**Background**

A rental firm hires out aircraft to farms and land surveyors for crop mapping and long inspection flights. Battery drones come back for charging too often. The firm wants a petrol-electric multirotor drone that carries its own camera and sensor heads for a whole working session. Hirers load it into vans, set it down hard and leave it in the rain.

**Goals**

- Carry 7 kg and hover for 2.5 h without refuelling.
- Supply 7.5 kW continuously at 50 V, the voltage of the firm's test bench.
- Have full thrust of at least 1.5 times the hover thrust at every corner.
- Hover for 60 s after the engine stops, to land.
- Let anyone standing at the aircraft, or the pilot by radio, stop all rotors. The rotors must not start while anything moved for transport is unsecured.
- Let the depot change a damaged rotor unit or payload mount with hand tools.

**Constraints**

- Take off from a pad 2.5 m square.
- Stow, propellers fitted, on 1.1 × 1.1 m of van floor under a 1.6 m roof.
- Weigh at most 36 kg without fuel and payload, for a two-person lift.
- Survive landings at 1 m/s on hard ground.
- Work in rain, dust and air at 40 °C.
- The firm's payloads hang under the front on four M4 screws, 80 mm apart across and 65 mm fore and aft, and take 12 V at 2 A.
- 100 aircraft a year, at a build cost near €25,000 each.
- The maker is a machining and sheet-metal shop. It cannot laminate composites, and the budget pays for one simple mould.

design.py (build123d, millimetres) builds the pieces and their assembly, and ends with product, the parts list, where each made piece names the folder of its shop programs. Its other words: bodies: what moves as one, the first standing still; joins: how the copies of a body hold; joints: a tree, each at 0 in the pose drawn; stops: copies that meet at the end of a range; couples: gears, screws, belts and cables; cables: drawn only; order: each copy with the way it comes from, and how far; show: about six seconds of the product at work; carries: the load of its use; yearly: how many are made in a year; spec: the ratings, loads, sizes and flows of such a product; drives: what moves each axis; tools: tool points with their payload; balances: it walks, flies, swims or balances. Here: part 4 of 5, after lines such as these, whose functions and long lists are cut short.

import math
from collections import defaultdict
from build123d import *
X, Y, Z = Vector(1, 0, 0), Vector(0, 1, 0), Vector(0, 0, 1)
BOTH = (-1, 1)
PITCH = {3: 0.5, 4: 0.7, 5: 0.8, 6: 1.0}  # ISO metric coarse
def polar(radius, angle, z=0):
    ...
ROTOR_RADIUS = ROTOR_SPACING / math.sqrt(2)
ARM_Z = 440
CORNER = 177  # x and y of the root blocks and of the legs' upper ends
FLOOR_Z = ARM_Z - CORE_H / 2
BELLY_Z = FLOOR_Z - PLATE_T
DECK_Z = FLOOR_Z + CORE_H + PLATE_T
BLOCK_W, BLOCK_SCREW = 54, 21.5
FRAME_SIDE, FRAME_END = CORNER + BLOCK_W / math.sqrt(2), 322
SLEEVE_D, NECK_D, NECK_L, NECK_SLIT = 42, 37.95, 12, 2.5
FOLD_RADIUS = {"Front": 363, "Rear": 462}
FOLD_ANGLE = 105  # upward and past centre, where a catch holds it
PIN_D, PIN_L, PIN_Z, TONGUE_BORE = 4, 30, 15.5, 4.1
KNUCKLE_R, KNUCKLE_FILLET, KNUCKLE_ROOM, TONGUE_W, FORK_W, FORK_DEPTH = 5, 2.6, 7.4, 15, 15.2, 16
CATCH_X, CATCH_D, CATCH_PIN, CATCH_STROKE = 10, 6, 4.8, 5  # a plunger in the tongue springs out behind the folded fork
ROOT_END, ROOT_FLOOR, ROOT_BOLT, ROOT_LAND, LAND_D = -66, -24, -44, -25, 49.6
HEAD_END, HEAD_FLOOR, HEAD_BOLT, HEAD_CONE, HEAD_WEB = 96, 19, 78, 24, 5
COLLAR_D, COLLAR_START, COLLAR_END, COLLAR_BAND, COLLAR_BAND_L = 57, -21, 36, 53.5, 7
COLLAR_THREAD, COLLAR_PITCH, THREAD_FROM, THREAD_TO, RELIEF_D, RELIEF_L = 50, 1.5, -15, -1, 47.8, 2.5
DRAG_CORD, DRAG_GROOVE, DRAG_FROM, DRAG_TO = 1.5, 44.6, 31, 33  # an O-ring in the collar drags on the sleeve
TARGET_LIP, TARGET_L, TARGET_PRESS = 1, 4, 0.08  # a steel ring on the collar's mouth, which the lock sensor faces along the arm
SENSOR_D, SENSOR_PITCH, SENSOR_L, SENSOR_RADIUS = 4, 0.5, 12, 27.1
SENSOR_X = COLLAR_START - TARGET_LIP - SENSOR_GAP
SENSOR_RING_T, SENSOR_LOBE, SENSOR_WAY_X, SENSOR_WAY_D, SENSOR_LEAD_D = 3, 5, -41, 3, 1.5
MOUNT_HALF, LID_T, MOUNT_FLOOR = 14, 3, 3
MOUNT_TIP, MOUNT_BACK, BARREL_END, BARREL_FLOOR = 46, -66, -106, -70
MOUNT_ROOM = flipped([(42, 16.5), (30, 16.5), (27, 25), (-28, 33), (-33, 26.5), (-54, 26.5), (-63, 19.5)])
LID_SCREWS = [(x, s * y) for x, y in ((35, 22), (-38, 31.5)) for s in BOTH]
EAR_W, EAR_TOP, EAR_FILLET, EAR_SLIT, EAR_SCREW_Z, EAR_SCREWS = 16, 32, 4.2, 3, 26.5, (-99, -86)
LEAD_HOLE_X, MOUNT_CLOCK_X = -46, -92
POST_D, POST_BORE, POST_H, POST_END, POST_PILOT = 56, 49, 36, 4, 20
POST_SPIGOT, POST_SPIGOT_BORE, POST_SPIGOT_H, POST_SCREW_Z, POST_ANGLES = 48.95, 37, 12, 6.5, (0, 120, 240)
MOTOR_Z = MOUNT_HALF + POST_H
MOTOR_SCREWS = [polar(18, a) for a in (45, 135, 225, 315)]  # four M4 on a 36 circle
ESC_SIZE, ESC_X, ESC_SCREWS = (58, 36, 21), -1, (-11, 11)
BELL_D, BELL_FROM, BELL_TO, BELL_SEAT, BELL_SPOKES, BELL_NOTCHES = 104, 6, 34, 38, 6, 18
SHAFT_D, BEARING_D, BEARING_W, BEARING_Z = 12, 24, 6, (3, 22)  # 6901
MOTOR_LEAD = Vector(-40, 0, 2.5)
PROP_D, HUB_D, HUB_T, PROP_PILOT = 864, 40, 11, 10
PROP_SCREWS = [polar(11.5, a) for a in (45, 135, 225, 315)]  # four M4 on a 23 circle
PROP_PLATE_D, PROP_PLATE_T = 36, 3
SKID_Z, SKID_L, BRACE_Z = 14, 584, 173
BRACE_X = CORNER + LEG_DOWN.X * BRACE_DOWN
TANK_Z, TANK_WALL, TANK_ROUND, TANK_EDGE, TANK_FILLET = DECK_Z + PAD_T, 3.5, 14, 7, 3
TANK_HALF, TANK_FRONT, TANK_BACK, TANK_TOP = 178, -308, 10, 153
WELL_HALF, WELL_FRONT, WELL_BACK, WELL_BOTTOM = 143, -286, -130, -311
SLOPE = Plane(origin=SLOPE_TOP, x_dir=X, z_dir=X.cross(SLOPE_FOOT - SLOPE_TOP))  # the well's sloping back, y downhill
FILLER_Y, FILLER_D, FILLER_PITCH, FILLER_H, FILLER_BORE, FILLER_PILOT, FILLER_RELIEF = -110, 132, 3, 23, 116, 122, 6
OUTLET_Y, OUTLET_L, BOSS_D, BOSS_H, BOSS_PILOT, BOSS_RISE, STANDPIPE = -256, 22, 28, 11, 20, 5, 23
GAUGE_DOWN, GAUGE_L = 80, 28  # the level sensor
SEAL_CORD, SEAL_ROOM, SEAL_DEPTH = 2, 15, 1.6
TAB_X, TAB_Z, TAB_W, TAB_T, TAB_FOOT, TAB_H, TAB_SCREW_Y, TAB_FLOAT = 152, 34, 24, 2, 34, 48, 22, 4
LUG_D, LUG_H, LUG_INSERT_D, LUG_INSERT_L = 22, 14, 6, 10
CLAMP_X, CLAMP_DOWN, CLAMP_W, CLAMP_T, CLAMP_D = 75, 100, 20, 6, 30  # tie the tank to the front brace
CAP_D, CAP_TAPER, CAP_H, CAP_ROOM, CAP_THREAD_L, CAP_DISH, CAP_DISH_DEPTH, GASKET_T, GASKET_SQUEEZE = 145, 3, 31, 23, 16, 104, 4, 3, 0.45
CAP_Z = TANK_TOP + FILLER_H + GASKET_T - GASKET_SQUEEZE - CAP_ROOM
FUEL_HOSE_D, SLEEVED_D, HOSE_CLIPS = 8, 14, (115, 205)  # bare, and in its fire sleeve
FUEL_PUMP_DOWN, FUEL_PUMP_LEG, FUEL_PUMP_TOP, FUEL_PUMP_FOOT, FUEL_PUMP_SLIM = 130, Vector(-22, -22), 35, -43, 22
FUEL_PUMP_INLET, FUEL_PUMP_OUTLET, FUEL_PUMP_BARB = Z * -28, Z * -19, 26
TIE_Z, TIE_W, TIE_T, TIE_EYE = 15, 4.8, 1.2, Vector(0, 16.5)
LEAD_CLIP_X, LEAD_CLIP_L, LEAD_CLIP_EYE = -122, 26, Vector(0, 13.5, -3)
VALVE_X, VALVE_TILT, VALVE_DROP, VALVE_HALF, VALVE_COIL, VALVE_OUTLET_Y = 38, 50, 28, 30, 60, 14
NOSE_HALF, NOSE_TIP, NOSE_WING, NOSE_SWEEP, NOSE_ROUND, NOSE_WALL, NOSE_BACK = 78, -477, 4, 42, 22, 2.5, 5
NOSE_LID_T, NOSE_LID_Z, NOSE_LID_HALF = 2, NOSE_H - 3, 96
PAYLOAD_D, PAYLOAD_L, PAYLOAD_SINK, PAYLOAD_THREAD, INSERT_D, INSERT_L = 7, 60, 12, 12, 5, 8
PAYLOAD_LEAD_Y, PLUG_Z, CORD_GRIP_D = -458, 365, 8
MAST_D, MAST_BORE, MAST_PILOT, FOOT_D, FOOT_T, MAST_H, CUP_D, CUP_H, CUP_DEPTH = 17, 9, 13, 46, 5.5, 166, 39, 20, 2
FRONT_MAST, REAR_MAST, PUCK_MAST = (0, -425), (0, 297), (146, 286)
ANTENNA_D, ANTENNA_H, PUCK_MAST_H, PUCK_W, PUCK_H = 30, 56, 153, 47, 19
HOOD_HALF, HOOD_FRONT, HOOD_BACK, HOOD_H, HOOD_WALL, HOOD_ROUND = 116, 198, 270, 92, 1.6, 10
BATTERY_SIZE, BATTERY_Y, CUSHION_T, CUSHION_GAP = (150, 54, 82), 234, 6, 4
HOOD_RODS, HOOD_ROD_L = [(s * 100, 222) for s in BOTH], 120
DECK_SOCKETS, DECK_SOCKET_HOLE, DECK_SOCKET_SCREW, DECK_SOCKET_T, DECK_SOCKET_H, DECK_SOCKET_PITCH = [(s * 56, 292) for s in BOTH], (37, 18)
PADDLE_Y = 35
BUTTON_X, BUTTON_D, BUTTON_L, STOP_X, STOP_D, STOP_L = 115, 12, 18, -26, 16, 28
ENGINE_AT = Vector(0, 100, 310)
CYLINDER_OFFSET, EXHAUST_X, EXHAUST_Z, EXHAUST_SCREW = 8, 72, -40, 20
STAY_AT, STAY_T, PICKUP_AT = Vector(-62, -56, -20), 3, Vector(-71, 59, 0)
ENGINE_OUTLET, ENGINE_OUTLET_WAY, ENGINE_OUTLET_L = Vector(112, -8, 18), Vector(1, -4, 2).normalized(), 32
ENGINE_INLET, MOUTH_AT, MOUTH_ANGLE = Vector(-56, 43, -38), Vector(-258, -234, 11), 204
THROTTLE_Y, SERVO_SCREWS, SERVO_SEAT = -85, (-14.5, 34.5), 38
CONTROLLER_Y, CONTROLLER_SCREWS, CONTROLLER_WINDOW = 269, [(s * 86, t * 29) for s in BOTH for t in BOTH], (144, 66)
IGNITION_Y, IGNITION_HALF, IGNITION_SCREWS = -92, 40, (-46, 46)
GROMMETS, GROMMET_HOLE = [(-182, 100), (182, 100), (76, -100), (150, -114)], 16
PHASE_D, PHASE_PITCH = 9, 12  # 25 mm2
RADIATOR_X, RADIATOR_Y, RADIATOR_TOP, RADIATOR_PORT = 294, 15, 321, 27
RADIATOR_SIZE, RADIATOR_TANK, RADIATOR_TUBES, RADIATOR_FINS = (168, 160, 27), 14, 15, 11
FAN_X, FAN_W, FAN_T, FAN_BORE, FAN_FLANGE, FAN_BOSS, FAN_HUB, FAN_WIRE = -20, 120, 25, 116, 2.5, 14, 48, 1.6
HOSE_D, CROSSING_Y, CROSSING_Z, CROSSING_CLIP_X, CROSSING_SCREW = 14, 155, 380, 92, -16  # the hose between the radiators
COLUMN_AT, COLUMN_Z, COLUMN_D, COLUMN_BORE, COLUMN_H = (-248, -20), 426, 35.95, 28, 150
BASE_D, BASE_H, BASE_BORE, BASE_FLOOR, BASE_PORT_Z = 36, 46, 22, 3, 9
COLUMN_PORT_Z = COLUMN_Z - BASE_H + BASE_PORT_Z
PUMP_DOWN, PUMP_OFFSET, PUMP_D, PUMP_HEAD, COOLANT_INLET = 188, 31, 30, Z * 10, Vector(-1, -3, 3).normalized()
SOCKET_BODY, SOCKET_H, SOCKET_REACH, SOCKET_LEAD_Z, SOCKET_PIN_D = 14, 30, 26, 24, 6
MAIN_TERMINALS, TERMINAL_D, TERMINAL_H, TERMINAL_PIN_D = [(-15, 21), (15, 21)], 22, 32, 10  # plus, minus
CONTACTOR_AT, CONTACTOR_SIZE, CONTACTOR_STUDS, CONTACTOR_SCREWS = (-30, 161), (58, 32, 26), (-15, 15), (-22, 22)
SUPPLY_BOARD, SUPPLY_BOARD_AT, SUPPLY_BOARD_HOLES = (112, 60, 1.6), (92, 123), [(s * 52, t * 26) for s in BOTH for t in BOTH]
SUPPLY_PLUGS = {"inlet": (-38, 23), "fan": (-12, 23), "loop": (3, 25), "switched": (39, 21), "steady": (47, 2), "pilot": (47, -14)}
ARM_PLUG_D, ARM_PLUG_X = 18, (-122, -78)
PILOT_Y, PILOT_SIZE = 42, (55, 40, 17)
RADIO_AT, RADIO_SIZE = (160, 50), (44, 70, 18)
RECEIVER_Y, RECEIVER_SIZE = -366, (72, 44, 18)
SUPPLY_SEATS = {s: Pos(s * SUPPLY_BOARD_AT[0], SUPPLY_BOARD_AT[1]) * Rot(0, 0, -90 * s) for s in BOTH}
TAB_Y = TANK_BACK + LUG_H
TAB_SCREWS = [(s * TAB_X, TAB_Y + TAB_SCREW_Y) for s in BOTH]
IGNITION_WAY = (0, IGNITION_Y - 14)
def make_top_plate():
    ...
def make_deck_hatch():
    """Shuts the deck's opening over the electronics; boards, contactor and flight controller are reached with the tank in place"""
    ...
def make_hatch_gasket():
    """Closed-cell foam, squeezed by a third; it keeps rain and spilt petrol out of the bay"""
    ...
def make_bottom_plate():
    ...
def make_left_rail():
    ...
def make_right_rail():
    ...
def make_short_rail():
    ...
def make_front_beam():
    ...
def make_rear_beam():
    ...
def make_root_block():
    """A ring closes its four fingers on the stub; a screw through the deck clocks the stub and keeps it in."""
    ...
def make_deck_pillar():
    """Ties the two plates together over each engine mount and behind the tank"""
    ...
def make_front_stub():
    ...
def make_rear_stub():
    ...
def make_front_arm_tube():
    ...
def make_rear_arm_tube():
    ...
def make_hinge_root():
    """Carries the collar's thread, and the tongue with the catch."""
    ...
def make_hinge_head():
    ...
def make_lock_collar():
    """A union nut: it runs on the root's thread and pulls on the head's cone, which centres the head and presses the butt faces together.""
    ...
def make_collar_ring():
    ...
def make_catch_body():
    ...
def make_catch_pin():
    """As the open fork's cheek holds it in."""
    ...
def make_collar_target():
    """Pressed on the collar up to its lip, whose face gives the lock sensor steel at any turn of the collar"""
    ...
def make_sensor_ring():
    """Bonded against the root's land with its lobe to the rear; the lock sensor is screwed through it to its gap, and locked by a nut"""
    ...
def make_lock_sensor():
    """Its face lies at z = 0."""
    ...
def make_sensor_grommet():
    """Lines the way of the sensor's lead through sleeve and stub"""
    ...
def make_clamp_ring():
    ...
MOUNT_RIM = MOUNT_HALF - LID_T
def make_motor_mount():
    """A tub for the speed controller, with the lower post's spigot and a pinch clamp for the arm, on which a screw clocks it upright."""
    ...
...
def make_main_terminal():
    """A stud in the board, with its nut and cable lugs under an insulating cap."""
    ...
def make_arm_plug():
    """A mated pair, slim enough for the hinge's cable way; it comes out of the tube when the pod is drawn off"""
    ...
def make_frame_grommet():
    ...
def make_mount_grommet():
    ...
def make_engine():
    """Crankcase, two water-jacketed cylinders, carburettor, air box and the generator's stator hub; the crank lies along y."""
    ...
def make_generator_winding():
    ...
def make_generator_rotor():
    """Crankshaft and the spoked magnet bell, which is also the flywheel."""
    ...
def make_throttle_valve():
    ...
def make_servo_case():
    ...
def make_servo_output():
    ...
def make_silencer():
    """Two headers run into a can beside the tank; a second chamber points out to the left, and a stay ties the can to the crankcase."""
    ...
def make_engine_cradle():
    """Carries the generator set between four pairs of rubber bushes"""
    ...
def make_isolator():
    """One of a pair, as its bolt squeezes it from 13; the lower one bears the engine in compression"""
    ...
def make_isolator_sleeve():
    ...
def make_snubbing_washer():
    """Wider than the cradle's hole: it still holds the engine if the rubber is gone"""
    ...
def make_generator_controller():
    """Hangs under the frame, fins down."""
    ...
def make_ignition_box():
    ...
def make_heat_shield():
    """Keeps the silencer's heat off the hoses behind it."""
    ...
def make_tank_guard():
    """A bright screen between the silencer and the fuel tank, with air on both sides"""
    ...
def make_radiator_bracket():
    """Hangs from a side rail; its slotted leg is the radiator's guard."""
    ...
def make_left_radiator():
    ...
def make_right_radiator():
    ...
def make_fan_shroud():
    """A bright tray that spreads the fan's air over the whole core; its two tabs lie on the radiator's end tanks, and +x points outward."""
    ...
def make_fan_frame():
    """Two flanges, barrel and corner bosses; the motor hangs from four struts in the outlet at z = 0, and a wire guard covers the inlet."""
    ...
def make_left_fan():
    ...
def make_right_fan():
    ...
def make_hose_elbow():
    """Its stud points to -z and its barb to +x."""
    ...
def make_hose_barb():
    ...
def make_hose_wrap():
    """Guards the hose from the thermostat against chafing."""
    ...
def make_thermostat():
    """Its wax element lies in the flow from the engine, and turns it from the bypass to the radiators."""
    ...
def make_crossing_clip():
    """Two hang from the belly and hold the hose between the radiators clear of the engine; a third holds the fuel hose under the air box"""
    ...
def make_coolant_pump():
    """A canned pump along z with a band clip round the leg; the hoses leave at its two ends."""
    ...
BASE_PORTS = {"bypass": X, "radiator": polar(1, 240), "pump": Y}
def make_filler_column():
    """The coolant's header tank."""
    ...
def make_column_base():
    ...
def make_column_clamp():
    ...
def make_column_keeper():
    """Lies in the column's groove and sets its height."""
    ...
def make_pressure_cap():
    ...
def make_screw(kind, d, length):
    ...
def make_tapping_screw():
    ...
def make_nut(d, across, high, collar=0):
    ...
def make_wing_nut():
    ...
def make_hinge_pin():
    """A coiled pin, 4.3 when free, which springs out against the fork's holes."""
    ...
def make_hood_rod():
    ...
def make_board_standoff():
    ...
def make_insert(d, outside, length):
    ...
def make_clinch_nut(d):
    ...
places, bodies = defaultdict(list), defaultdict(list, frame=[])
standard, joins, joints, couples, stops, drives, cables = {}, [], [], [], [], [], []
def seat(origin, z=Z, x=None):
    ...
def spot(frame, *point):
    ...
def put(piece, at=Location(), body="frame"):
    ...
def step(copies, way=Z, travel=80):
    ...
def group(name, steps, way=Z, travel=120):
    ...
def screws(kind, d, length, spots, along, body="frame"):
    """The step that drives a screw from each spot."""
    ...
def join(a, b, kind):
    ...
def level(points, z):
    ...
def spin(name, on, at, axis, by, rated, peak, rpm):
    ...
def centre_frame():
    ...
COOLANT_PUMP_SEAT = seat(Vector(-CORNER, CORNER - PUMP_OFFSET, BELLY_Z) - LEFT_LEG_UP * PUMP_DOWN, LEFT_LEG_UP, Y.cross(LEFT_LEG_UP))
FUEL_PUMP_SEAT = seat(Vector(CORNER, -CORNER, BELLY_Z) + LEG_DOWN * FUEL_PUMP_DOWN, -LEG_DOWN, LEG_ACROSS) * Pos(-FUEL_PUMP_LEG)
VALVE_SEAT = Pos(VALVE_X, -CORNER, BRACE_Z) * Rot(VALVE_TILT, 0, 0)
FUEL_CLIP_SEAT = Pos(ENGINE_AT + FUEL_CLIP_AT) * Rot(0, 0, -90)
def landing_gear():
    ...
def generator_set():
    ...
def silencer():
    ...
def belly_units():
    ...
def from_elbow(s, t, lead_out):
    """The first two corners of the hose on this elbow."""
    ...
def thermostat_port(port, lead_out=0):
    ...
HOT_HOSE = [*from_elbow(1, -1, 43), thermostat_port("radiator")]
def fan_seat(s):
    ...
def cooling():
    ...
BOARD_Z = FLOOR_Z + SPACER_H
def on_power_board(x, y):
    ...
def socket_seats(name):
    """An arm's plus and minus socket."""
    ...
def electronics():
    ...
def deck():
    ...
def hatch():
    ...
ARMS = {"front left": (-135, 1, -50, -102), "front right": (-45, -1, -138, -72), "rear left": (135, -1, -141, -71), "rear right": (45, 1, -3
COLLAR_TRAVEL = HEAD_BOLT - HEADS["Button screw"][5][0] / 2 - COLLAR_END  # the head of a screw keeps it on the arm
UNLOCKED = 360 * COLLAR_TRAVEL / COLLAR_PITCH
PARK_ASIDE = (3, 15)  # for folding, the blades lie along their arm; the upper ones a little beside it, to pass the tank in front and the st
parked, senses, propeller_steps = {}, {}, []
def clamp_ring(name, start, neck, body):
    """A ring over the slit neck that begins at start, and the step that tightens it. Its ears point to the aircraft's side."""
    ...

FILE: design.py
def rotor(name, pod, body, wall, up, sense, blade):
    """A motor on its post above (up = 1) or below the mount, and its propeller."""
    angle, joint = ARMS[name][0], f"{name} {'upper' if up > 0 else 'lower'} rotor"
    side = pod * Rot(90 - 90 * up, 0, 0)
    post, base = side * Pos(0, 0, MOUNT_HALF), side * Pos(0, 0, MOTOR_Z)
    bell = base * Rot(0, 0, up * (blade - angle))
    motor = [put("Motor stator", base, body), put("Motor winding", base, body), *[put("Motor bearing", base * Pos(0, 0, z), body) for z in BEARING_Z], put("Motor bell", bell, joint)]
    spin(joint, body, base.position, Z, [motor[0], motor[-1]], 3.5, 6, 4000)
    parked[joint], senses[joint] = (angle - blade + 90) % 180 - 90 + (PARK_ASIDE[angle > 0] * sense if up > 0 else 0), sense
    hub = Pos(spot(base, 0, 0, BELL_SEAT + HUB_T / 2)) * Rot(0, 0, blade)
    propeller_steps.extend([step(put("Anticlockwise propeller" if sense > 0 else "Clockwise propeller", hub, joint), up * Z, 40),
                            step(put("Propeller plate", bell * Pos(0, 0, BELL_SEAT + HUB_T), joint), up * Z, 20),
                            screws("Cap screw", 4, 20, [spot(bell, *(p + Z * (BELL_SEAT + HUB_T + PROP_PLATE_T))) for p in PROP_SCREWS], -up * Z, joint)])
    join(bush := put("Mount grommet", seat(spot(post, LEAD_HOLE_X, 0, 0), -up * Z), body), wall, "press")  # buttoned in by its lips
    steps = [step(bush, up * Z, 30), *group(f"{joint} motor", [step(motor), step(put("Motor post", post, body), -up * Z, 20),
                                                               screws("Cap screw", 4, 10, [spot(base, *(p - Z * POST_END)) for p in MOTOR_SCREWS], up * Z, body)], up * Z, 40)]
    return steps + [screws("Countersunk screw", 4, 10, [spot(post, *polar(POST_D / 2, a, POST_SCREW_Z))], -polar(1, angle + up * a), body) for a in POST_ANGLES]


def arm(name, block):
    angle, sense, upper, lower = ARMS[name]
    end, body = name.split()[0].title(), f"{name} arm"
    out, across, fold = polar(1, angle), polar(1, angle + 90), FOLD_RADIUS[end]
    hinge, pod = (Pos(out * r + Z * ARM_Z) * Rot(0, 0, angle) for r in (fold, ROTOR_RADIUS))
    root, head, collar = put("Hinge root", hinge), put("Hinge head", hinge, body), put("Lock collar", hinge, f"{name} collar")
    pin = put("Hinge pin", seat(spot(hinge, 0, -PIN_L / 2, PIN_Z), across), body)
    cheek = seat(spot(hinge, CATCH_X, TONGUE_W / 2, PIN_Z), across)
    catch, target = [put("Catch body", cheek), put("Catch pin", cheek, f"{name} catch")], put("Collar target", seat(spot(hinge, COLLAR_START - TARGET_LIP, 0, 0), out), f"{name} collar")
    rear = 1 if across.Y > 0 else -1
    holder = put("Sensor ring", seat(spot(hinge, ROOT_LAND - SENSOR_RING_T, 0, 0), out, across * rear))
    sensor, nut = (put(piece, seat(spot(hinge, x, rear * SENSOR_RADIUS, 0), way)) for piece, x, way in (("Lock sensor", SENSOR_X, out), ("Thin nut M4", ROOT_LAND - SENSOR_RING_T, -out)))
    bush = put("Sensor grommet", seat(spot(hinge, SENSOR_WAY_X, rear * SLEEVE_D / 2, 0), across * rear))
    stub, spar = put(f"{end} stub", hinge * Pos(ROOT_FLOOR, 0, 0)), put(f"{end} arm tube", hinge * Pos(HEAD_FLOOR, 0, 0), body)
    mount, controller = put("Motor mount", pod, body), put("Speed controller", pod * Pos(ESC_X, 0, MOUNT_FLOOR - MOUNT_HALF), body)
    lamp = put("Navigation lamp", pod * Pos(MOUNT_ROOM[0][0], 0, -LID_T / 2), body)
    drag = put("Collar ring", seat(spot(hinge, (DRAG_FROM + DRAG_TO) / 2, 0, 0), out), f"{name} collar")
    # The hinge halves are bonded on their tubes with epoxy, and screwed as well.
    for a, b, kind in ((pin, head, "press"), (catch[0], root, "press"), (target, collar, "press"), (holder, root, "glue"), (stub, root, "glue"), (spar, head, "glue"),
                       (bush, root, "press"), (block, stub, "clamp"), (mount, spar, "clamp"), (lamp, mount, "glue")):
        join(a, b, kind)
    rings = [clamp_ring(name, CORNER * math.sqrt(2) + BLOCK_W / 2, block, "frame"), clamp_ring(name, fold + ROOT_END, root, "frame"), clamp_ring(name, fold + HEAD_END - NECK_L, head, body)]
    pod_steps = [step(mount), {"put": [lamp], "path": [tuple(-out * 2), tuple(Z * 40)]}, step(controller),
                 screws("Button screw", 3, 8, [spot(pod, ESC_X + x, 0, -MOUNT_HALF) for x in ESC_SCREWS], Z, body), step(lid := put("Mount lid", pod * Pos(0, 0, MOUNT_RIM), body)),
                 screws("Cap screw", 3, 10, [spot(pod, x, y, MOUNT_HALF) for x, y in LID_SCREWS], -Z, body),
                 *rotor(name, pod, body, lid, 1, sense, upper), *rotor(name, pod, body, mount, -1, -sense, lower)]
    clocking = [screws(kind, 5, 6, [spot(hinge, x, 0, s * SLEEVE_D / 2)], -s * Z, on) for x, on in ((ROOT_BOLT, "frame"), (HEAD_BOLT, body)) for s, kind in zip(BOTH, ("Cap screw", "Button screw"))]
    steps = [step(root), step(catch, across, 20), step(head, out, 30), step(pin, across, 40),
             *group(f"{name} nut", [step(collar), step(target, -out, 10), step(drag, out, 10)], out, 130),
             step(holder, -out, 50), step(sensor, -out, 15), step(nut, -out, 15), step(rings[1][0], -out, 20), step(rings[2][0], out, 20),
             step(stub, -out, 60), step(spar, out, 100), rings[1][1], rings[2][1], *clocking, step(bush, across * rear, 15), step(put("Arm plug", pod, body), out, 60),
             *group(f"{name} pod", pod_steps, out, 60), screws("Button screw", 3, 6, [spot(pod, MOUNT_CLOCK_X, 0, -SLEEVE_D / 2)], Z, body),
             screws("Cap screw", 4, 16, [spot(pod, x, -EAR_W / 2, EAR_SCREW_Z) for x in EAR_SCREWS], across, body)]
    folded_with = {f"{name} collar.turn": UNLOCKED, **{j: a for j, a in parked.items() if j.startswith(name)}}
    joints.append({"name": f"{name} fold", "type": "hinge", "on": "frame", "moves": body, "at": tuple(spot(hinge, 0, 0, PIN_Z)), "axis": tuple(-across),
                   "range": [0, FOLD_ANGLE], "after": folded_with, "holds_by": "hand"})  # open, the collar locks it; folded, the catch does
    joints.append({"name": f"{name} collar", "type": "turn-slide", "on": body, "moves": f"{name} collar", "at": tuple(hinge.position), "axis": tuple(out),
                   "range": {"slide": [0, COLLAR_TRAVEL], "turn": [0, UNLOCKED]}, "holds_by": [drag, head]})
    couples.append({"follows": f"{name} collar.slide", "drive": f"{name} collar.turn", "ratio": COLLAR_PITCH / 360,
                    "between": [root, collar]})  # it leaves the root's thread after 10 turns and is slid the rest
    stops.extend({"joint": f"{name} collar.slide", "at": at, "between": [collar, other]} for at, other in ((0, head), (COLLAR_TRAVEL, clocking[-1]["put"][0])))
    joints.append({"name": f"{name} catch", "type": "slide", "on": "frame", "moves": f"{name} catch", "at": tuple(cheek.position), "axis": tuple(across),
                   "range": [0, CATCH_STROKE], "after": {**folded_with, f"{name} fold": FOLD_ANGLE}})  # its own spring throws it; a fingertip presses it back to unfold
    stops.extend({"joint": f"{name} fold", "at": a, "between": [head, root]} for a in (0, FOLD_ANGLE))
    return [step(rings[0][0], out, 20), *group(body, steps, out, 80), screws("Button screw", 5, 12, [polar(CORNER * math.sqrt(2), angle, DECK_Z)], -Z), rings[0][1]]


SUMP, ON_SLOPE = Pos(0, OUTLET_Y, TANK_Z + WELL_BOTTOM), Pos(0, 0, TANK_Z) * SLOPE.location
GAUGE_SEAT = seat(spot(ON_SLOPE, 0, GAUGE_DOWN, 0), -SLOPE.z_dir, X)


def fitting(piece, at, vessel):
    """The steps that bolt a fitting through a boss, and weld the boss into the tank."""
    outward, boss = at.position - spot(at, 0, 0, 1), put("Outlet boss", at)
    join(boss, vessel, "weld")
    return group(piece.lower(), [step(boss), step(put("Outlet seal", at * Pos(0, 0, SEAL_DEPTH / 2 - BOSS_H)), outward, 30), step(put(piece, at * Pos(0, 0, -BOSS_H)), outward, 30),
                                 step(put("Thin nut M10", at * Pos(0, 0, BOSS_RISE)), -outward, 20)], outward, 20)


def tank():
    at, top = Pos(0, 0, TANK_Z), Pos(0, FILLER_Y, TANK_Z + CAP_Z)
    vessel, dish = put("Tank", at), top * Pos(0, 0, CAP_H - CAP_DISH_DEPTH)
    feet = [*[seat((s * TAB_X, TANK_BACK, TANK_Z + TAB_Z), Y) for s in BOTH], *[ON_SLOPE * Pos(s * CLAMP_X, CLAMP_DOWN, 0) for s in BOTH]]
    lugs, nuts = ([put(piece, foot * Pos(0, 0, z)) for foot in feet] for piece, z in (("Tank lug", 0), ("Lug insert", LUG_H)))
    for lug, nut in zip(lugs, nuts):
        join(lug, vessel, "weld")  # spin-welded, as are the bosses and the neck
        join(nut, lug, "press")  # knurled and melted in
    join(neck := put("Filler neck", at * Pos(0, FILLER_Y, TANK_TOP)), vessel, "weld")
    cap, gasket = put("Tank cap", top, "cap"), put("Cap gasket", top * Pos(0, 0, CAP_ROOM - GASKET_T), "cap")  # captive behind the thread
    joints.append({"name": "cap", "type": "screw", "on": "frame", "moves": "cap", "at": tuple(top.position), "axis": tuple(Z), "pitch": FILLER_PITCH,
                   "range": [0, 360 * 8], "comes_out": True})
    return [*group("tank", [step(vessel), step(neck, Z, 20), *fitting("Tank outlet", SUMP, vessel), *fitting("Level sensor", GAUGE_SEAT, vessel),
                            *[step(copies[k:k + 2], way, 20) for copies in (lugs, nuts) for k, way in ((0, Y), (2, SLOPE.z_dir))]], Z, 360),
            screws("Cap screw", 5, 12, [spot(foot, 0, 0, LUG_H + CLAMP_T) for foot in feet[2:]], -SLOPE.z_dir),
            step([put("Tank tab", seat((s * TAB_X, TAB_Y, DECK_Z), Z, Y)) for s in BOTH], Y, 20),
            screws("Cap screw", 5, 12, [(s * TAB_X, TAB_Y + TAB_T, TANK_Z + TAB_Z) for s in BOTH], -Y), screws("Button screw", 4, 8, level(TAB_SCREWS, DECK_Z + TAB_T), -Z),
            *group("cap", [step(cap), step(gasket, -Z, 40), step(put("Breather seal", dish * Pos(0, 0, -SEAL_DEPTH / 2), "cap"), Z, 20), step(put("Breather", dish, "cap"), Z, 20),
                           step(put("Thin nut M10", seat(spot(top, 0, 0, CAP_ROOM), -Z), "cap"), -Z, 30)], Z, 40)]


def battery():
    cell, hood = put("Battery", Pos(0, BATTERY_Y, DECK_Z + CUSHION_GAP)), put("Battery hood", Pos(0, 0, DECK_Z))
    join(bed := put("Battery cushion", Pos(0, BATTERY_Y, DECK_Z)), "Top plate-1", "glue")
    join(cushion := put("Battery cushion", Pos(0, BATTERY_Y, DECK_Z + HOOD_H - HOOD_WALL - CUSHION_T)), hood, "glue")
    return [step(bed), step(cell), *group("hood", [step(hood), step(cushion, -Z, 100)], Z, 130), step([put("Wing nut", Pos(x, y, DECK_Z + HOOD_H)) for x, y in HOOD_RODS], Z, 30)]


order = [*centre_frame(), *belly_units(), *generator_set(), *landing_gear(), *silencer(), *cooling(), *electronics(), *deck()]
for k, name in enumerate(ARMS):
    order += arm(name, f"Root block-{k + 1}")
order += [*hatch(), *tank(), *battery(), step(put("Payload plug", Pos(0, PAYLOAD_LEAD_Y, PLUG_Z)), -Z, 20), *propeller_steps]

# ================================================================ wiring and hoses
# 50 V bus. Hover draws 135 A at the rated take-off mass, and fans, pumps and avionics 5 A; the eight motors' rated torque draws 260 A and their peak 450 A, for seconds.
# Generator > three phases of 25 mm2 in 200 C silicone (122 A rms, 15 W a metre, 30 K of rise) > generator controller (150 A) > a bolted pair of 25 mm2;
#   battery with its fuse > two anti-spark plugs in the deck, 180 A each > two bolted pairs of 16 mm2 (300 A for seconds; the hover for a minute if the engine stops).
#   Plus runs through the contactor, minus straight to the power board's M8 terminals.
# Power board > two 120 A sockets and a sleeved pair of 8 AWG an arm (41 A in hover, 112 A at peak) > arm plug > speed controller > three 12 AWG PTFE phases
#   to each motor (39 A in hover, 69 A at peak torque), and 5 V to the lamp. A loop in the frame gives each arm's leads the 40 mm that the fold draws.
# Stop: the red button, or the pilot through the radio's stop output, unlatches the contactor, which cuts all eight motors. Its auxiliary contact, the button's second
#   contact and the governor's run relay lie in the engine loop, so ignition, fuel pump and fuel valve drop too. The black button precharges and latches it; a broken
#   wire leaves it as it is. The flight controller arms only by radio, and only while the four lock sensors see the steel targets on their collars.
#   It doesn't arm while the level sensor reads more than 11 kg of petrol, less what the empty aircraft weighs beyond 32 kg.
# Contactor's input > XT30 > each of two supply boards, on which every branch has its own fuse and every plug its own series:
#   left   50 V 1.4 A left fan; 50 V 0.5 A coolant pump; 12 V 1.5 A through the engine loop: ignition module (timed by the crank pick-up), fuel pump, fuel valve;
#   right  50 V 1.4 A right fan; 50 V 0.1 A data radio; 12 V 2 A at the payload plug, switched by the flight controller;
#   both   5 V 2 A to one of the flight controller's two supply inputs, and to nothing else; either alone carries it.
#   Each 12 V converter feeds that one branch; its switch peaks at 1.9 A on the left and 2.4 A on the right, of 3.5 A guaranteed hot.
# Flight controller > CAN and 5 V: speed controllers, positioning receiver, compass puck; CAN: governor; serial: radio; 5 V inputs: lock sensors, fuel level, fuel flow.
# The governor has its own 5 V from the bus; it drives the throttle servo and reads engine speed and coolant temperature.
RED, DARK, PALE, COOLANT, FUEL = "#b3261e rubber", "black rubber", "#d9d6d8 plastic", "#b9d98a plastic", "#6b6a45 plastic"
LOW, MID, HIGH, TOP = FLOOR_Z + 4, ARM_Z - 2, ARM_Z + 8, ARM_Z + 21  # the levels at which leads cross the bay


def course(corners, d, body):
    """Points and directions along straight runs joined by bends of 3.5 diameters."""
    points = [Vector(p) for p in corners]
    ways = [(b - a).normalized() for a, b in zip(points, points[1:])]
    marks = [(points[0], ways[0])]
    for corner, a, b in zip(points[1:], ways, ways[1:]):
        reach = 3.5 * d * math.tan(math.radians(a.get_angle(b)) / 2)
        marks += [(corner - a * reach, a), (corner + b * reach, b)]
    marks.append((points[-1], ways[-1]))
    return [[body, tuple(p), tuple(w)] for k, (p, w) in enumerate(marks) if k == 0 or (p - marks[k - 1][0]).length > 0.3]


def lead(d, finish, *corners, body="frame", then=()):
    cables.append({"d": d, "finish": finish, "through": [*course(corners, d, body), *then]})


def supply_plug(s, name):
    return spot(SUPPLY_SEATS[s], *SUPPLY_PLUGS[name], BOARD_Z + SUPPLY_BOARD[2])


def from_supply(s, name, *corners, finish=DARK, d=3, aside=(0, 0, 0)):
    """A lead that rises from its plug on the left or right supply board and runs on at the height of the first corner."""
    plug = supply_plug(s, name) + aside
    lead(d, finish, plug, (plug.X, plug.Y, Vector(corners[0]).Z), *corners)


def pilot_side(s, y, z):
    return Vector(s * PILOT_SIZE[0] / 2, PILOT_Y + y, z)


def pilot_front(x, z):
    return Vector(x, PILOT_Y - PILOT_SIZE[1] / 2, z)


def pilot_top(x, y, z):
    """The last two corners of a lead that comes down on the flight controller from the height z."""
    return (x, PILOT_Y + y, z), (x, PILOT_Y + y, FLOOR_Z + PILOT_SIZE[2])

def arm_wiring(name):
    angle, body = ARMS[name][0], f"{name} arm"
    fold, line = FOLD_RADIUS[name.split()[0].title()], Pos(0, 0, ARM_Z) * Rot(0, 0, angle)
    pod, s, front = line * Pos(ROTOR_RADIUS, 0, 0), 1 if abs(angle) < 90 else -1, angle < 0
    unit_end, hand = ESC_X - ESC_SIZE[0] / 2, -s if front else s
    slack = [(145, -5), (84, -78)] if front else [(128, 24), (204, 58), (112, 114)]

    def through_arm(d, finish, start, height, y, z):
        """From start round the slack loop, and along the arm to its plug."""
        corners = [*start, *[(s * u, v, height) for u, v in slack], spot(line, 205 if front else 215, y, z), spot(line, fold - 24, y, z)]
        lead(d, finish, *corners, then=course([spot(line, fold + 24, y, z), spot(pod, ARM_PLUG_X[0], y, z)], d, body))

    for k, finish, at in zip(BOTH, (RED, DARK), socket_seats(name)):
        start, y, height = spot(at, SOCKET_REACH, 0, SOCKET_LEAD_Z), 3.2 * k * hand, HIGH + 3.5 * (1 + k)
        through_arm(6, finish, [start, (start.X, slack[0][1], height) if front else (s * 92, start.Y, start.Z + 2 * (1 + k))], height, y, -2)
        lead(6, finish, spot(pod, ARM_PLUG_X[1], y, -2), spot(pod, MOUNT_BACK + 4, y, -2), spot(pod, unit_end - 8, 4 * y, -2), spot(pod, unit_end, 4 * y, -2), body=body)
    signal, sensor = (pilot_front(s * 24, LOW + 9), pilot_front(s * 24, LOW)) if front else (pilot_side(s, -15, LOW + 10), pilot_side(s, -15, LOW + 5))
    through_arm(3, DARK, [signal, (signal.X, slack[0][1], signal.Z) if front else (s * 70, signal.Y, signal.Z)], MID + 3, 0, -7)
    lead(3, DARK, spot(pod, ARM_PLUG_X[1], 0, -7), spot(pod, MOUNT_BACK + 4, 0, -7), spot(pod, unit_end - 12, 13, -7), spot(pod, unit_end, 13, -7), body=body)
    way = [(sensor.X, -20, LOW), (s * 110, -100, LOW)] if front else [(s * 128, sensor.Y, sensor.Z), (s * 128, 92, sensor.Z)]
    lead(SENSOR_LEAD_D, DARK, sensor, *way, *[spot(line, x, s * y, z) for x, y, z in (
        (188, 8, -17), (216, 8, 5), (fold + SENSOR_WAY_X - 14, 8, 5), (fold + SENSOR_WAY_X, 9, 0), (fold + SENSOR_WAY_X, SENSOR_RADIUS, 0), (fold + SENSOR_X - SENSOR_L, SENSOR_RADIUS, 0))])
    for up in BOTH:
        for y in (-4, 0, 4):
            lead(3, DARK, spot(pod, unit_end, y, 2 * up), spot(pod, LEAD_HOLE_X + 1, y, 2 * up), spot(pod, LEAD_HOLE_X - 1, y, 22 * up), spot(pod, -57, y, 38 * up),
                 spot(pod, -54, y, up * (MOTOR_Z + MOTOR_LEAD.Z)), spot(pod, MOTOR_LEAD.X, y, up * (MOTOR_Z + MOTOR_LEAD.Z)), body=body)
    lead(2, DARK, spot(pod, ESC_X + ESC_SIZE[0] / 2, 0, 0), spot(pod, MOUNT_ROOM[0][0] - 4, 0, 0), body=body)


def lug(stud, angle, z=HIGH):
    """The last two corners of a lead that comes to a capped stud from this side."""
    return [Vector(stud.X, stud.Y) + polar(TERMINAL_D / 2 + reach, angle, z) for reach in (14, 0)]


def power_wiring():
    source, output = (Vector(CONTACTOR_AT[0] + x, CONTACTOR_AT[1]) for x in CONTACTOR_STUDS)
    plus, minus = (on_power_board(*p) for p in MAIN_TERMINALS)
    lead(11, RED, lug(output, -90)[1], lug(plus, 90)[1])
    for x, finish, end in ((source.X, RED, lug(source, 90)), (38, DARK, lug(minus, 80))):
        lead(9, finish, (x, CONTROLLER_Y - 22, BELLY_Z), (x, CONTROLLER_Y - 22, HIGH), end[1] + (end[0] - end[1]) * 2, end[1])
    ways = {(-1, -1): (LOW + 12, (-68, 230), lug(source, 135)), (-1, 1): (LOW + 12, (6, 205), lug(minus, 115)),
            (1, -1): (LOW + 3, (-4, 232), lug(source, 45)), (1, 1): (LOW + 12, (66, 205), lug(minus, 45))}
    for (s, k), (z, turn, end) in ways.items():
        (x, y), finish, top = DECK_SOCKETS[s > 0], RED if k < 0 else DARK, DECK_Z + DECK_SOCKET_H
        x += k * DECK_SOCKET_PITCH / 2
        lead(7, finish, (x, BATTERY_Y + BATTERY_SIZE[1] / 2, top + 25), (x, y, top + 25), (x, y, top))
        lead(7, finish, (x, y, DECK_Z - 10), (x, y, z), (*turn, z), *end)
    from_supply(-1, "inlet", (-70, 118, TOP), *lug(source, 215, TOP - 6), finish=RED, d=2.5, aside=-Y * 2.5)
    from_supply(-1, "inlet", (-20, 98, TOP - 3), *lug(minus, 235, HIGH + 5), d=2.5, aside=Y * 2.5)
    from_supply(1, "inlet", (0, 144, TOP - 3), *lug(source, -45, TOP - 6), finish=RED, d=2.5, aside=Y * 2.5)
    from_supply(1, "inlet", (70, 146, TOP - 5), *lug(minus, 30, HIGH + 6), d=2.5, aside=-Y * 2.5)
    for s in BOTH:
        from_supply(s, "pilot", (s * 56, 140 if s < 0 else 66, TOP - 2), *pilot_top(s * 22, 12, TOP - 2))
    for k in (-1, 0, 1):
        start, x, y = ENGINE_AT + (62, 57, 26 + k * PHASE_PITCH), 128 - k * PHASE_PITCH, CONTROLLER_Y - k * PHASE_PITCH
        lead(PHASE_D, DARK, start, (x, start.Y, start.Z), (x, y, BELLY_Z - 18), (80, y, BELLY_Z - 18))


def stop_wiring():
    def control(x, z):
        return [(CONTACTOR_AT[0] + x, CONTACTOR_AT[1] + CONTACTOR_SIZE[1] / 2 + reach, z) for reach in (14, 0)]

    lead(4, DARK, (STOP_X, FRAME_END - STOP_L, ARM_Z), (STOP_X, 235, ARM_Z), *control(4, LOW + 12))
    lead(3, DARK, (BUTTON_X, FRAME_END - BUTTON_L, ARM_Z), (BUTTON_X, 225, ARM_Z), (100, 188, LOW + 6), (CONTACTOR_AT[0] + 24, 191, LOW + 6), control(24, LOW + 6)[1])
    x, y = RADIO_AT[0] - RADIO_SIZE[0] / 2, RADIO_AT[1] + RADIO_SIZE[1] / 2
    lead(3, DARK, (x + 5, y, LOW), (x + 5, 104, LOW), (128, 125, LOW), (128, 191, LOW), (CONTACTOR_AT[0] + 18, 191, LOW), control(18, LOW)[1])
    from_supply(-1, "loop", (-126, 140, MID + 3), (-126, 191, MID + 3), (CONTACTOR_AT[0] - 24, 191, LOW + 4), control(-24, LOW + 4)[1])
    lead(3, DARK, *control(-8, LOW)[::-1], (-30, 220, LOW + 6), (-30, CONTROLLER_Y - 22, LOW + 6), (-30, CONTROLLER_Y - 22, BELLY_Z))


def engine_wiring():
    (x, y), behind = GROMMETS[2], RADIATOR_Y + RADIATOR_SIZE[1] / 2 + 6
    for s, (u, v) in zip(BOTH, GROMMETS):
        fan = fan_seat(s).position + (0, FAN_BORE / 2 + 1.5, -FAN_T / 2)
        from_supply(s, "fan", (s * 140, v + 10, LOW + 17), (u, v - 2.5, LOW + 17), (u, v - 2.5, 385), (s * 216, behind, 335), (s * 216, behind, fan.Z), (fan.X, behind - 12, fan.Z), fan)
        boot = ENGINE_AT + (s * 149, s * CYLINDER_OFFSET, 26)
        lead(5, DARK, (s * IGNITION_HALF, IGNITION_Y + 14, BELLY_Z - 9), (s * 142, IGNITION_Y + 14, BELLY_Z - 7), (boot.X, boot.Y, BELLY_Z - 16), boot)
    u, v = GROMMETS[0]
    from_supply(-1, "steady", (-122, 176, HIGH + 4), (-152, 150, LOW + 10), (u, v + 2.5, LOW + 10), (u, v + 2.5, 392), (-204, 118, 345), *[spot(COOLANT_PUMP_SEAT, 4, 6, z) for z in (56, 26)])
    u, v = GROMMETS[3]
    loop = [(FUEL_PUMP_LEG.X, -4, 64), (0, TIE_EYE.Y, FUEL_PUMP_TOP + 4), (0, TIE_EYE.Y, TIE_Z - 10), (20, 8, -16), (24, 0, FUEL_PUMP_FOOT + 8), (FUEL_PUMP_SLIM / 2, 0, FUEL_PUMP_FOOT + 8)]
    from_supply(-1, "switched", (-60, 186, TOP - 4), (122, 186, TOP - 4), (134, 135, LOW + 9), (132, 105, LOW + 9), (132, 70, MID - 4), (132, -30, LOW + 12), (u, v, LOW + 12), (u, v, 376), *[spot(FUEL_PUMP_SEAT, *p) for p in loop], aside=X * 3)
    from_supply(-1, "switched", (-134, 150, MID - 3), (-134, 122, LOW + 9), (-134, 0, LOW + 10), (-20, -70, LOW + 12), (*IGNITION_WAY, LOW + 12), (*IGNITION_WAY, BELLY_Z), aside=-Y * 3)
    coil = [(x, y + 3, LOW + 12), (x, y + 3, 150), spot(VALVE_SEAT, 0, 0, -VALVE_COIL - 24), spot(VALVE_SEAT, 0, 0, -VALVE_COIL)]
    from_supply(-1, "switched", (-139, 160, MID - 3), (-139, 136, LOW + 4), (-139, -8, LOW + 6), (0, -50, LOW + 6), *coil, aside=Y * 3)
    meter = [(x + 3, y - 2, LOW + 8), (x + 3, y - 2, 240), spot(VALVE_SEAT, 0, 40, -VALVE_DROP), spot(VALVE_SEAT, 0, 18, -VALVE_DROP)]
    lead(3, DARK, pilot_front(14, LOW), (14, -40, LOW), *meter)
    eye = LEAD_CLIP_EYE + (LEAD_CLIP_X, -CORNER, BRACE_Z)
    lead(3, DARK, pilot_front(9, LOW), (9, -46, LOW), (x - 3, y - 2, LOW + 8), (x - 3, y - 2, 340), (-60, -112, 215), eye + (-30, 40, 10), eye - X * 30, eye + X * 30,
         (-60, -122, 190), spot(GAUGE_SEAT, 0, 0, -BOSS_H - GAUGE_L - 20), spot(GAUGE_SEAT, 0, 0, -BOSS_H - GAUGE_L))
    pickup = ENGINE_AT + PICKUP_AT + (-6, 2.5, 0)
    lead(3, DARK, pickup, pickup - X * 42, (-118, 128, 362), (-112, 0, 392), (-20, -50, BELLY_Z - 11), (-20, IGNITION_Y + 20, BELLY_Z - 11))
    lead(3, DARK, pilot_side(-1, 16, LOW), (-130, PILOT_Y + 16, LOW), (-130, 226, LOW), (-60, CONTROLLER_Y - 8, LOW + 8), (-60, CONTROLLER_Y - 8, BELLY_Z))
    servo = ENGINE_AT + (-10, THROTTLE_Y, 58)
    lead(3, DARK, servo, (-106, servo.Y, servo.Z), (-106, CROSSING_Y, 358), (-112, CONTROLLER_Y, BELLY_Z - 12), (-80, CONTROLLER_Y, BELLY_Z - 12))
    sensor = ENGINE_AT + (-90, -CYLINDER_OFFSET, 32)
    lead(3, DARK, sensor, sensor + Z * 14, (-100, 180, 352), (-104, CONTROLLER_Y - 14, BELLY_Z - 24), (-80, CONTROLLER_Y - 14, BELLY_Z - 24))


def past_tank(s, z):
    """Corners of the way from the nose round the tank's liner."""
    return [(s * 3, WELL_FRONT - 14, z), (s * 156, WELL_FRONT - 14, z), (s * 156, -217, z), (s * 92, -103, z)]


def radio_wiring():
    front, top, mast_top = RECEIVER_Y - RECEIVER_SIZE[1] / 2, BELLY_Z + NOSE_WALL + RECEIVER_SIZE[2], MAST_H - CUP_DEPTH
    lead(3, DARK, (*FRONT_MAST, BELLY_Z + NOSE_LID_Z + NOSE_LID_T + mast_top), (*FRONT_MAST, top - 6), (FRONT_MAST[0], front, top - 6))
    lead(3, DARK, (3, RECEIVER_Y, top), (3, RECEIVER_Y, ARM_Z + 4), *past_tank(1, ARM_Z + 4)[:2], *past_tank(1, TOP)[2:], (48, -40, TOP), (48, 100, TOP + 2), (16, 225, TOP),
         (*REAR_MAST, HIGH), (*REAR_MAST, DECK_Z + mast_top))
    lead(3, DARK, (-3, RECEIVER_Y, top), (-3, RECEIVER_Y, ARM_Z + 4), *past_tank(-1, ARM_Z + 4)[:2], *past_tank(-1, LOW + 10)[2:], (-10, -30, LOW + 2), (-10, 0, LOW + 2), pilot_front(-10, LOW + 2))
    lead(3, DARK, *pilot_top(4, 14, TOP)[::-1], (110, 105, TOP + 1), (110, 240, TOP), (*PUCK_MAST, HIGH + 4), (*PUCK_MAST, DECK_Z + PUCK_MAST_H))
    from_supply(1, "switched", (112, 40, MID - 4), (100, -60, LOW + 8), *past_tank(1, LOW + 8)[:1:-1], *past_tank(1, ARM_Z - 2)[1::-1], (3, -395, ARM_Z - 2), (14, -425, ARM_Z - 2),
                (0, PAYLOAD_LEAD_Y, ARM_Z - 2), (0, PAYLOAD_LEAD_Y, PLUG_Z + 14), finish=PALE)
    from_supply(1, "loop", (100, 56, TOP - 1), *pilot_top(22, 2, TOP - 1), d=2)
    x, y = RADIO_AT[0] - RADIO_SIZE[0] / 2, RADIO_AT[1]
    from_supply(1, "steady", (104, y + 12, MID - 3), (x - 10, y + 12, LOW + 10), (x, y + 12, LOW + 10))
    lead(3, DARK, pilot_side(1, -10, LOW), (x, PILOT_Y - 10, LOW))
    x += RADIO_SIZE[0]
    lead(3, DARK, (x, PADDLE_Y, LOW + 10), (x + 5, PADDLE_Y, LOW + 10), (x + 18, PADDLE_Y, ARM_Z), (FRAME_SIDE - 9, PADDLE_Y, ARM_Z))


def hoses():
    """Coolant: pump, engine, thermostat; from there by the bypass when cold, or through both radiators when warm; filler column, pump. Fuel: sump, valve, pump, carburettor."""
    def column(port, lead_out=0):
        return Vector(*COLUMN_AT, COLUMN_PORT_Z) + BASE_PORTS[port] * (BASE_D / 2 + 20 + lead_out)

    left, inlet = COOLANT_PUMP_SEAT, ENGINE_AT + ENGINE_INLET
    outlet, suction = ([at + way * (reach + x) for x in (0, 25)] for at, way, reach in ((ENGINE_AT + ENGINE_OUTLET, ENGINE_OUTLET_WAY, ENGINE_OUTLET_L), (PUMP_HEAD, COOLANT_INLET, 28)))
    lead(HOSE_D, COOLANT, spot(left, 28, 0, -50), spot(left, 70, 0, -50), (-150, 146, 185), (-110, inlet.Y + 3, inlet.Z - 10), inlet)
    lead(HOSE_D, COOLANT, outlet[0], outlet[0] + (outlet[1] - outlet[0]) * 1.8, thermostat_port("engine", 40), thermostat_port("engine"))
    lead(HOSE_D, COOLANT, thermostat_port("bypass"), thermostat_port("bypass", 50), column("bypass", 240), column("bypass"))
    lead(HOSE_D, COOLANT, *HOT_HOSE)
    crossing = [[*from_elbow(s, 1, 100), (s * 150, CROSSING_Y, CROSSING_Z)] for s in BOTH]
    lead(HOSE_D, COOLANT, *crossing[1], *crossing[0][::-1])
    lead(HOSE_D, COOLANT, *from_elbow(-1, -1, 22), column("radiator", 29), column("radiator"))
    lead(HOSE_D, COOLANT, column("pump"), column("pump", 92), *[spot(left, *p) for p in suction[::-1]])
    # From the valve on, the petrol hose wears a silicone and glass fire sleeve. It is clipped along the front brace, rises behind the right front leg to the pump,
    # and is clipped again under the air box: the suction side stays 200 from the exhaust, and the pressure side 58
    sump, carb, eye = spot(SUMP, 0, 0, -BOSS_H - OUTLET_L), ENGINE_AT + (30, THROTTLE_Y + 14, 0), spot(FUEL_CLIP_SEAT, 0, 0, CROSSING_Z - BELLY_Z)
    lead(FUEL_HOSE_D, FUEL, sump, sump - Z * 28, *[spot(VALVE_SEAT, 0, -VALVE_HALF - y, -VALVE_DROP) for y in (45, 0)])
    valve, foot = spot(VALVE_SEAT, VALVE_HALF, VALVE_OUTLET_Y, -VALVE_DROP), spot(FUEL_PUMP_SEAT, *FUEL_PUMP_INLET + FUEL_PUMP_DRAW * FUEL_PUMP_BARB)
    lead(SLEEVED_D, DARK, valve, (BRACE_X + 3, valve.Y, valve.Z), foot)
    delivery = spot(FUEL_PUMP_SEAT, *FUEL_PUMP_OUTLET + FUEL_PUMP_WAY * FUEL_PUMP_BARB)
    lead(SLEEVED_D, DARK, delivery, (eye.X, delivery.Y, delivery.Z - 4), eye - Y * 20, eye + Y * 36, (92, carb.Y, carb.Z), carb)


for name in ARMS:
    arm_wiring(name)
power_wiring()
stop_wiring()
engine_wiring()
radio_wiring()
hoses()

if __name__ == "__main__":
    def copies(piece, shape):
        return [at * shape for at in places[piece]]

    assembly = Compound(children=[
        *copies("Bottom plate", make_bottom_plate()),  # Bottom plate
        *copies("Root block", make_root_block()),  # Root block
        *copies("Left rail", make_left_rail()),  # Left rail
        *copies("Right rail", make_right_rail()),  # Right rail
        *copies("Short rail", make_short_rail()),  # Short rail
        *copies("Rear beam", make_rear_beam()),  # Rear beam
        *copies("Left nose", make_left_nose()),  # Left nose
        *copies("Right nose", make_right_nose()),  # Right nose
        *copies("Nose lid", make_nose_lid()),  # Nose lid
        *copies("Front beam", make_front_beam()),  # Front beam
        *copies("Antenna mast", make_antenna_mast()),  # Antenna mast
        *copies("Payload post", make_payload_post()),  # Payload post
        *copies("Heat shield", make_heat_shield()),  # Heat shield
        *copies("Tank guard", make_tank_guard()),  # Tank guard
        *copies("Engine cradle", make_engine_cradle()),  # Engine cradle
        *copies("Deck pillar", make_deck_pillar()),  # Deck pillar
        *copies("Skid", make_skid()),  # Skid
        *copies("Skid tee", make_skid_tee()),  # Skid tee
        *copies("Leg", make_leg()),  # Leg
        *copies("Brace tee", make_brace_tee()),  # Brace tee
        *copies("Leg socket", make_leg_socket()),  # Leg socket
        *copies("Brace", make_brace()),  # Brace
        *copies("Radiator bracket", make_radiator_bracket()),  # Radiator bracket
        *copies("Fan shroud", make_fan_shroud()),  # Fan shroud
        *copies("Filler column", make_filler_column()),  # Filler column
        *copies("Column clamp", make_column_clamp()),  # Column clamp
        *copies("Column keeper", make_column_keeper()),  # Column keeper
        *copies("Column base", make_column_base()),  # Column base
        *copies("Power board", make_power_board()),  # Power board
        *copies("Supply board", make_supply_board()),  # Supply board
        *copies("Top plate", make_top_plate()),  # Top plate
        *copies("Puck mast", make_puck_mast()),  # Puck mast
        *copies("Tank pad", make_tank_pad()),  # Tank pad
        *copies("Tank liner", make_tank_liner()),  # Tank liner
        *copies("Deck hatch", make_deck_hatch()),  # Deck hatch
        *copies("Hatch gasket", make_hatch_gasket()),  # Hatch gasket
        *copies("Hinge root", make_hinge_root()),  # Hinge root
        *copies("Hinge head", make_hinge_head()),  # Hinge head
        *copies("Lock collar", make_lock_collar()),  # Lock collar
        *copies("Collar target", make_collar_target()),  # Collar target
        *copies("Sensor ring", make_sensor_ring()),  # Sensor ring
        *copies("Front stub", make_front_stub()),  # Front stub
        *copies("Front arm tube", make_front_arm_tube()),  # Front arm tube
        *copies("Motor mount", make_motor_mount()),  # Motor mount
        *copies("Clamp ring", make_clamp_ring()),  # Clamp ring
        *copies("Mount lid", make_mount_lid()),  # Mount lid
        *copies("Propeller plate", make_propeller_plate()),  # Propeller plate
        *copies("Motor post", make_motor_post()),  # Motor post
        *copies("Rear stub", make_rear_stub()),  # Rear stub
        *copies("Rear arm tube", make_rear_arm_tube()),  # Rear arm tube
        *copies("Tank", make_tank()),  # Tank
        *copies("Outlet boss", make_outlet_boss()),  # Outlet boss
        *copies("Tank lug", make_tank_lug()),  # Tank lug
        *copies("Filler neck", make_filler_neck()),  # Filler neck
        *copies("Tank cap", make_tank_cap()),  # Tank cap
        *copies("Cap gasket", make_cap_gasket()),  # Cap gasket
        *copies("Tank tab", make_tank_tab()),  # Tank tab
        *copies("Tank clamp", make_tank_clamp()),  # Tank clamp
        *copies("Battery hood", make_battery_hood()),  # Battery hood
        *copies("Battery cushion", make_battery_cushion()),  # Battery cushion
        *copies("Frame grommet", make_frame_grommet()),  # Frame grommet
        *copies("Paddle antenna", make_paddle_antenna()),  # Paddle antenna
        *copies("Push button", make_push_button()),  # Push button
        *copies("Stop button", make_stop_button()),  # Stop button
        *copies("Contactor", make_contactor()),  # Contactor
        *copies("Positioning receiver", make_positioning_receiver()),  # Positioning receiver
        *copies("Cord grip", make_cord_grip()),  # Cord grip
        *copies("Helical antenna", make_helical_antenna()),  # Helical antenna
        *copies("Generator controller", make_generator_controller()),  # Generator controller
        *copies("Ignition box", make_ignition_box()),  # Ignition box
        *copies("Thermostat", make_thermostat()),  # Thermostat
        *copies("Engine", make_engine()),  # Engine
        *copies("Generator winding", make_generator_winding()),  # Generator winding
        *copies("Generator rotor", make_generator_rotor()),  # Generator rotor
        *copies("Throttle valve", make_throttle_valve()),  # Throttle valve
        *copies("Servo case", make_servo_case()),  # Servo case
        *copies("Servo output", make_servo_output()),  # Servo output
        *copies("Isolator", make_isolator()),  # Isolator
        *copies("Isolator sleeve", make_isolator_sleeve()),  # Isolator sleeve
        *copies("Snubbing washer", make_snubbing_washer()),  # Snubbing washer
        *copies("Coolant pump", make_coolant_pump()),  # Coolant pump
        *copies("Hose clip", make_hose_clip()),  # Hose clip
        *copies("Lead clip", make_lead_clip()),  # Lead clip
        *copies("Crossing clip", make_crossing_clip()),  # Crossing clip
        *copies("Fuel valve", make_fuel_valve()),  # Fuel valve
        *copies("Fuel pump", make_fuel_pump()),  # Fuel pump
        *copies("Cable tie", make_cable_tie()),  # Cable tie
        *copies("Silencer", make_silencer()),  # Silencer
        *copies("Left radiator", make_left_radiator()),  # Left radiator
        *copies("Fan frame", make_fan_frame()),  # Fan frame
        *copies("Left fan", make_left_fan()),  # Left fan
        *copies("Hose elbow", make_hose_elbow()),  # Hose elbow
        *copies("Right radiator", make_right_radiator()),  # Right radiator
        *copies("Right fan", make_right_fan()),  # Right fan
        *copies("Hose barb", make_hose_barb()),  # Hose barb
        *copies("Hose wrap", make_hose_wrap()),  # Hose wrap
        *copies("Pressure cap", make_pressure_cap()),  # Pressure cap
        *copies("Power socket", make_power_socket()),  # Power socket
        *copies("Main terminal", make_main_terminal()),  # Main terminal
        *copies("Arm plug", make_arm_plug()),  # Arm plug
        *copies("Flight controller", make_flight_controller()),  # Flight controller
        *copies("Data radio", make_data_radio()),  # Data radio
        *copies("Compass puck", make_compass_puck()),  # Compass puck
        *copies("Deck socket", make_deck_socket()),  # Deck socket
        *copies("Hinge pin", make_hinge_pin()),  # Hinge pin
        *copies("Catch body", make_catch_body()),  # Catch body
        *copies("Catch pin", make_catch_pin()),  # Catch pin
        *copies("Lock sensor", make_lock_sensor()),  # Lock sensor
        *copies("Speed controller", make_speed_controller()),  # Speed controller
        *copies("Navigation lamp", make_navigation_lamp()),  # Navigation lamp
        *copies("Motor stator", make_motor_stator()),  # Motor stator
        *copies("Motor winding", make_motor_winding()),  # Motor winding
        *copies("Motor bearing", make_motor_bearing()),  # Motor bearing
        *copies("Motor bell", make_motor_bell()),  # Motor bell
        *copies("Anticlockwise propeller", make_anticlockwise_propeller()),  # Anticlockwise propeller
        *copies("Mount grommet", make_mount_grommet()),  # Mount grommet
        *copies("Sensor grommet", make_sensor_grommet()),  # Sensor grommet
        *copies("Clockwise propeller", make_clockwise_propeller()),  # Clockwise propeller
        *copies("Tank outlet", make_tank_outlet()),  # Tank outlet
        *copies("Level sensor", make_level_sensor()),  # Level sensor
        *copies("Breather", make_breather()),  # Breather
        *copies("Battery", make_battery()),  # Battery
        *copies("Wing nut", make_wing_nut()),  # Wing nut
        *copies("Payload plug", make_payload_plug()),  # Payload plug
        *copies("Board standoff", make_board_standoff()),  # Board standoff
        *copies("Tapping screw", make_tapping_screw()),  # Tapping screw
        *copies("Hood rod", make_hood_rod()),  # Hood rod
        *copies("Collar ring", make_collar_ring()),  # Collar ring
        *copies("Outlet seal", make_outlet_seal()),  # Outlet seal
        *copies("Breather seal", make_breather_seal()),  # Breather seal
        *copies("Button screw M3x10", make_screw("Button screw", 3, 10)),  # Button screw M3x10
        *copies("Button screw M3x6", make_screw("Button screw", 3, 6)),  # Button screw M3x6
        *copies("Button screw M3x8", make_screw("Button screw", 3, 8)),  # Button screw M3x8
        *copies("Button screw M4x10", make_screw("Button screw", 4, 10)),  # Button screw M4x10
        *copies("Button screw M4x35", make_screw("Button screw", 4, 35)),  # Button screw M4x35
        *copies("Button screw M4x8", make_screw("Button screw", 4, 8)),  # Button screw M4x8
        *copies("Button screw M5x12", make_screw("Button screw", 5, 12)),  # Button screw M5x12
        *copies("Button screw M5x6", make_screw("Button screw", 5, 6)),  # Button screw M5x6
        *copies("Button screw M6x12", make_screw("Button screw", 6, 12)),  # Button screw M6x12

        *copies("Cap screw M3x10", make_screw("Cap screw", 3, 10)),  # Cap screw M3x10
        *copies("Cap screw M3x8", make_screw("Cap screw", 3, 8)),  # Cap screw M3x8
        *copies("Cap screw M4x10", make_screw("Cap screw", 4, 10)),  # Cap screw M4x10
        *copies("Cap screw M4x16", make_screw("Cap screw", 4, 16)),  # Cap screw M4x16
        *copies("Cap screw M4x20", make_screw("Cap screw", 4, 20)),  # Cap screw M4x20
        *copies("Cap screw M5x12", make_screw("Cap screw", 5, 12)),  # Cap screw M5x12
        *copies("Cap screw M5x6", make_screw("Cap screw", 5, 6)),  # Cap screw M5x6
        *copies("Cap screw M6x12", make_screw("Cap screw", 6, 12)),  # Cap screw M6x12
        *copies("Cap screw M6x40", make_screw("Cap screw", 6, 40)),  # Cap screw M6x40
        *copies("Clinch nut M3", make_clinch_nut(3)),  # Clinch nut M3
        *copies("Clinch nut M4", make_clinch_nut(4)),  # Clinch nut M4
        *copies("Countersunk screw M4x10", make_screw("Countersunk screw", 4, 10)),  # Countersunk screw M4x10
        *copies("Lock nut M3", make_nut(3, 5.5, 2.4, 1.6)),  # Lock nut M3
        *copies("Lock nut M4", make_nut(4, 7, 3.2, 1.8)),  # Lock nut M4
        *copies("Lug insert", make_insert(5, LUG_INSERT_D, LUG_INSERT_L)),  # Lug insert
        *copies("Nut M6", make_nut(6, 10, 5.2)),  # Nut M6
        *copies("Thin nut M10", make_nut(10, 16, 5)),  # Thin nut M10
        *copies("Thin nut M12", make_nut(12, 18, 6)),  # Thin nut M12
        *copies("Thin nut M16", make_nut(16, 24, 8)),  # Thin nut M16
        *copies("Thin nut M4", make_nut(SENSOR_D, 7, 2)),  # Thin nut M4
        *copies("Thin nut M8", make_nut(8, 13, 4)),  # Thin nut M8
        *copies("Threaded insert", make_insert(4, INSERT_D, INSERT_L)),  # Threaded insert
    ])


def made(material, finish, **more):
    return {"material": material, "finish": finish, **more}


def bought(name, grams, finish, **more):
    return {"bought": name, "grams": grams, "finish": finish, **more}


def thread(male, d, pitch, start, end):
    return {"male": male, "d": d, "pitch": pitch, "from": tuple(start), "to": tuple(end)}


def tapped_unit(d, spots, along, depth, pitch=None):
    return [thread(False, d, pitch or PITCH[d], Vector(p), Vector(p) + along * depth) for p in spots]


AL, HARD_AL, SHEET_AL = "aluminium 6061-T6", "aluminium 7075-T6", "aluminium 5052-H32"
STEEL = "mild steel S235"
BLACK, CARBON, NYLON, WHITE = "#111214 anodised aluminium", "#232427 anodised aluminium", "#27282c plastic", "#eceef0 plastic"
PAINTED = "#111214 paint"
MOTOR = "brushless outrunner motor 9614, 110 rpm/V, 50 V 2.6 kW"
GENERATOR_SET = "generator set: 120 cc liquid-cooled two-stroke boxer engine with a brushless motor-generator, 8.4 kW at the crank, 7.5 kW 50 V at the leads"
SERVO = "throttle servo 5 V, 1 N m"
CATCH = f"press-in spring plunger {CATCH_D} x {TONGUE_W} with a hardened pin, stroke {CATCH_STROKE}, 4 to 9 N"
PROPELLER = "carbon propeller 34 x 11.5 in, "
RADIATOR = "aluminium radiator {} x {} x {} with louvred fins, 58 W/K at 0.1 m3/s of air, ports ".format(*RADIATOR_SIZE)
FAN = f"axial fan {FAN_W} x {FAN_T} with die-cast frame and finger guard, brushless motor 48 V 70 W (36 to 60 V), 8500 rpm, 0.14 m3/s free, 0.1 m3/s at 200 Pa, IP68"
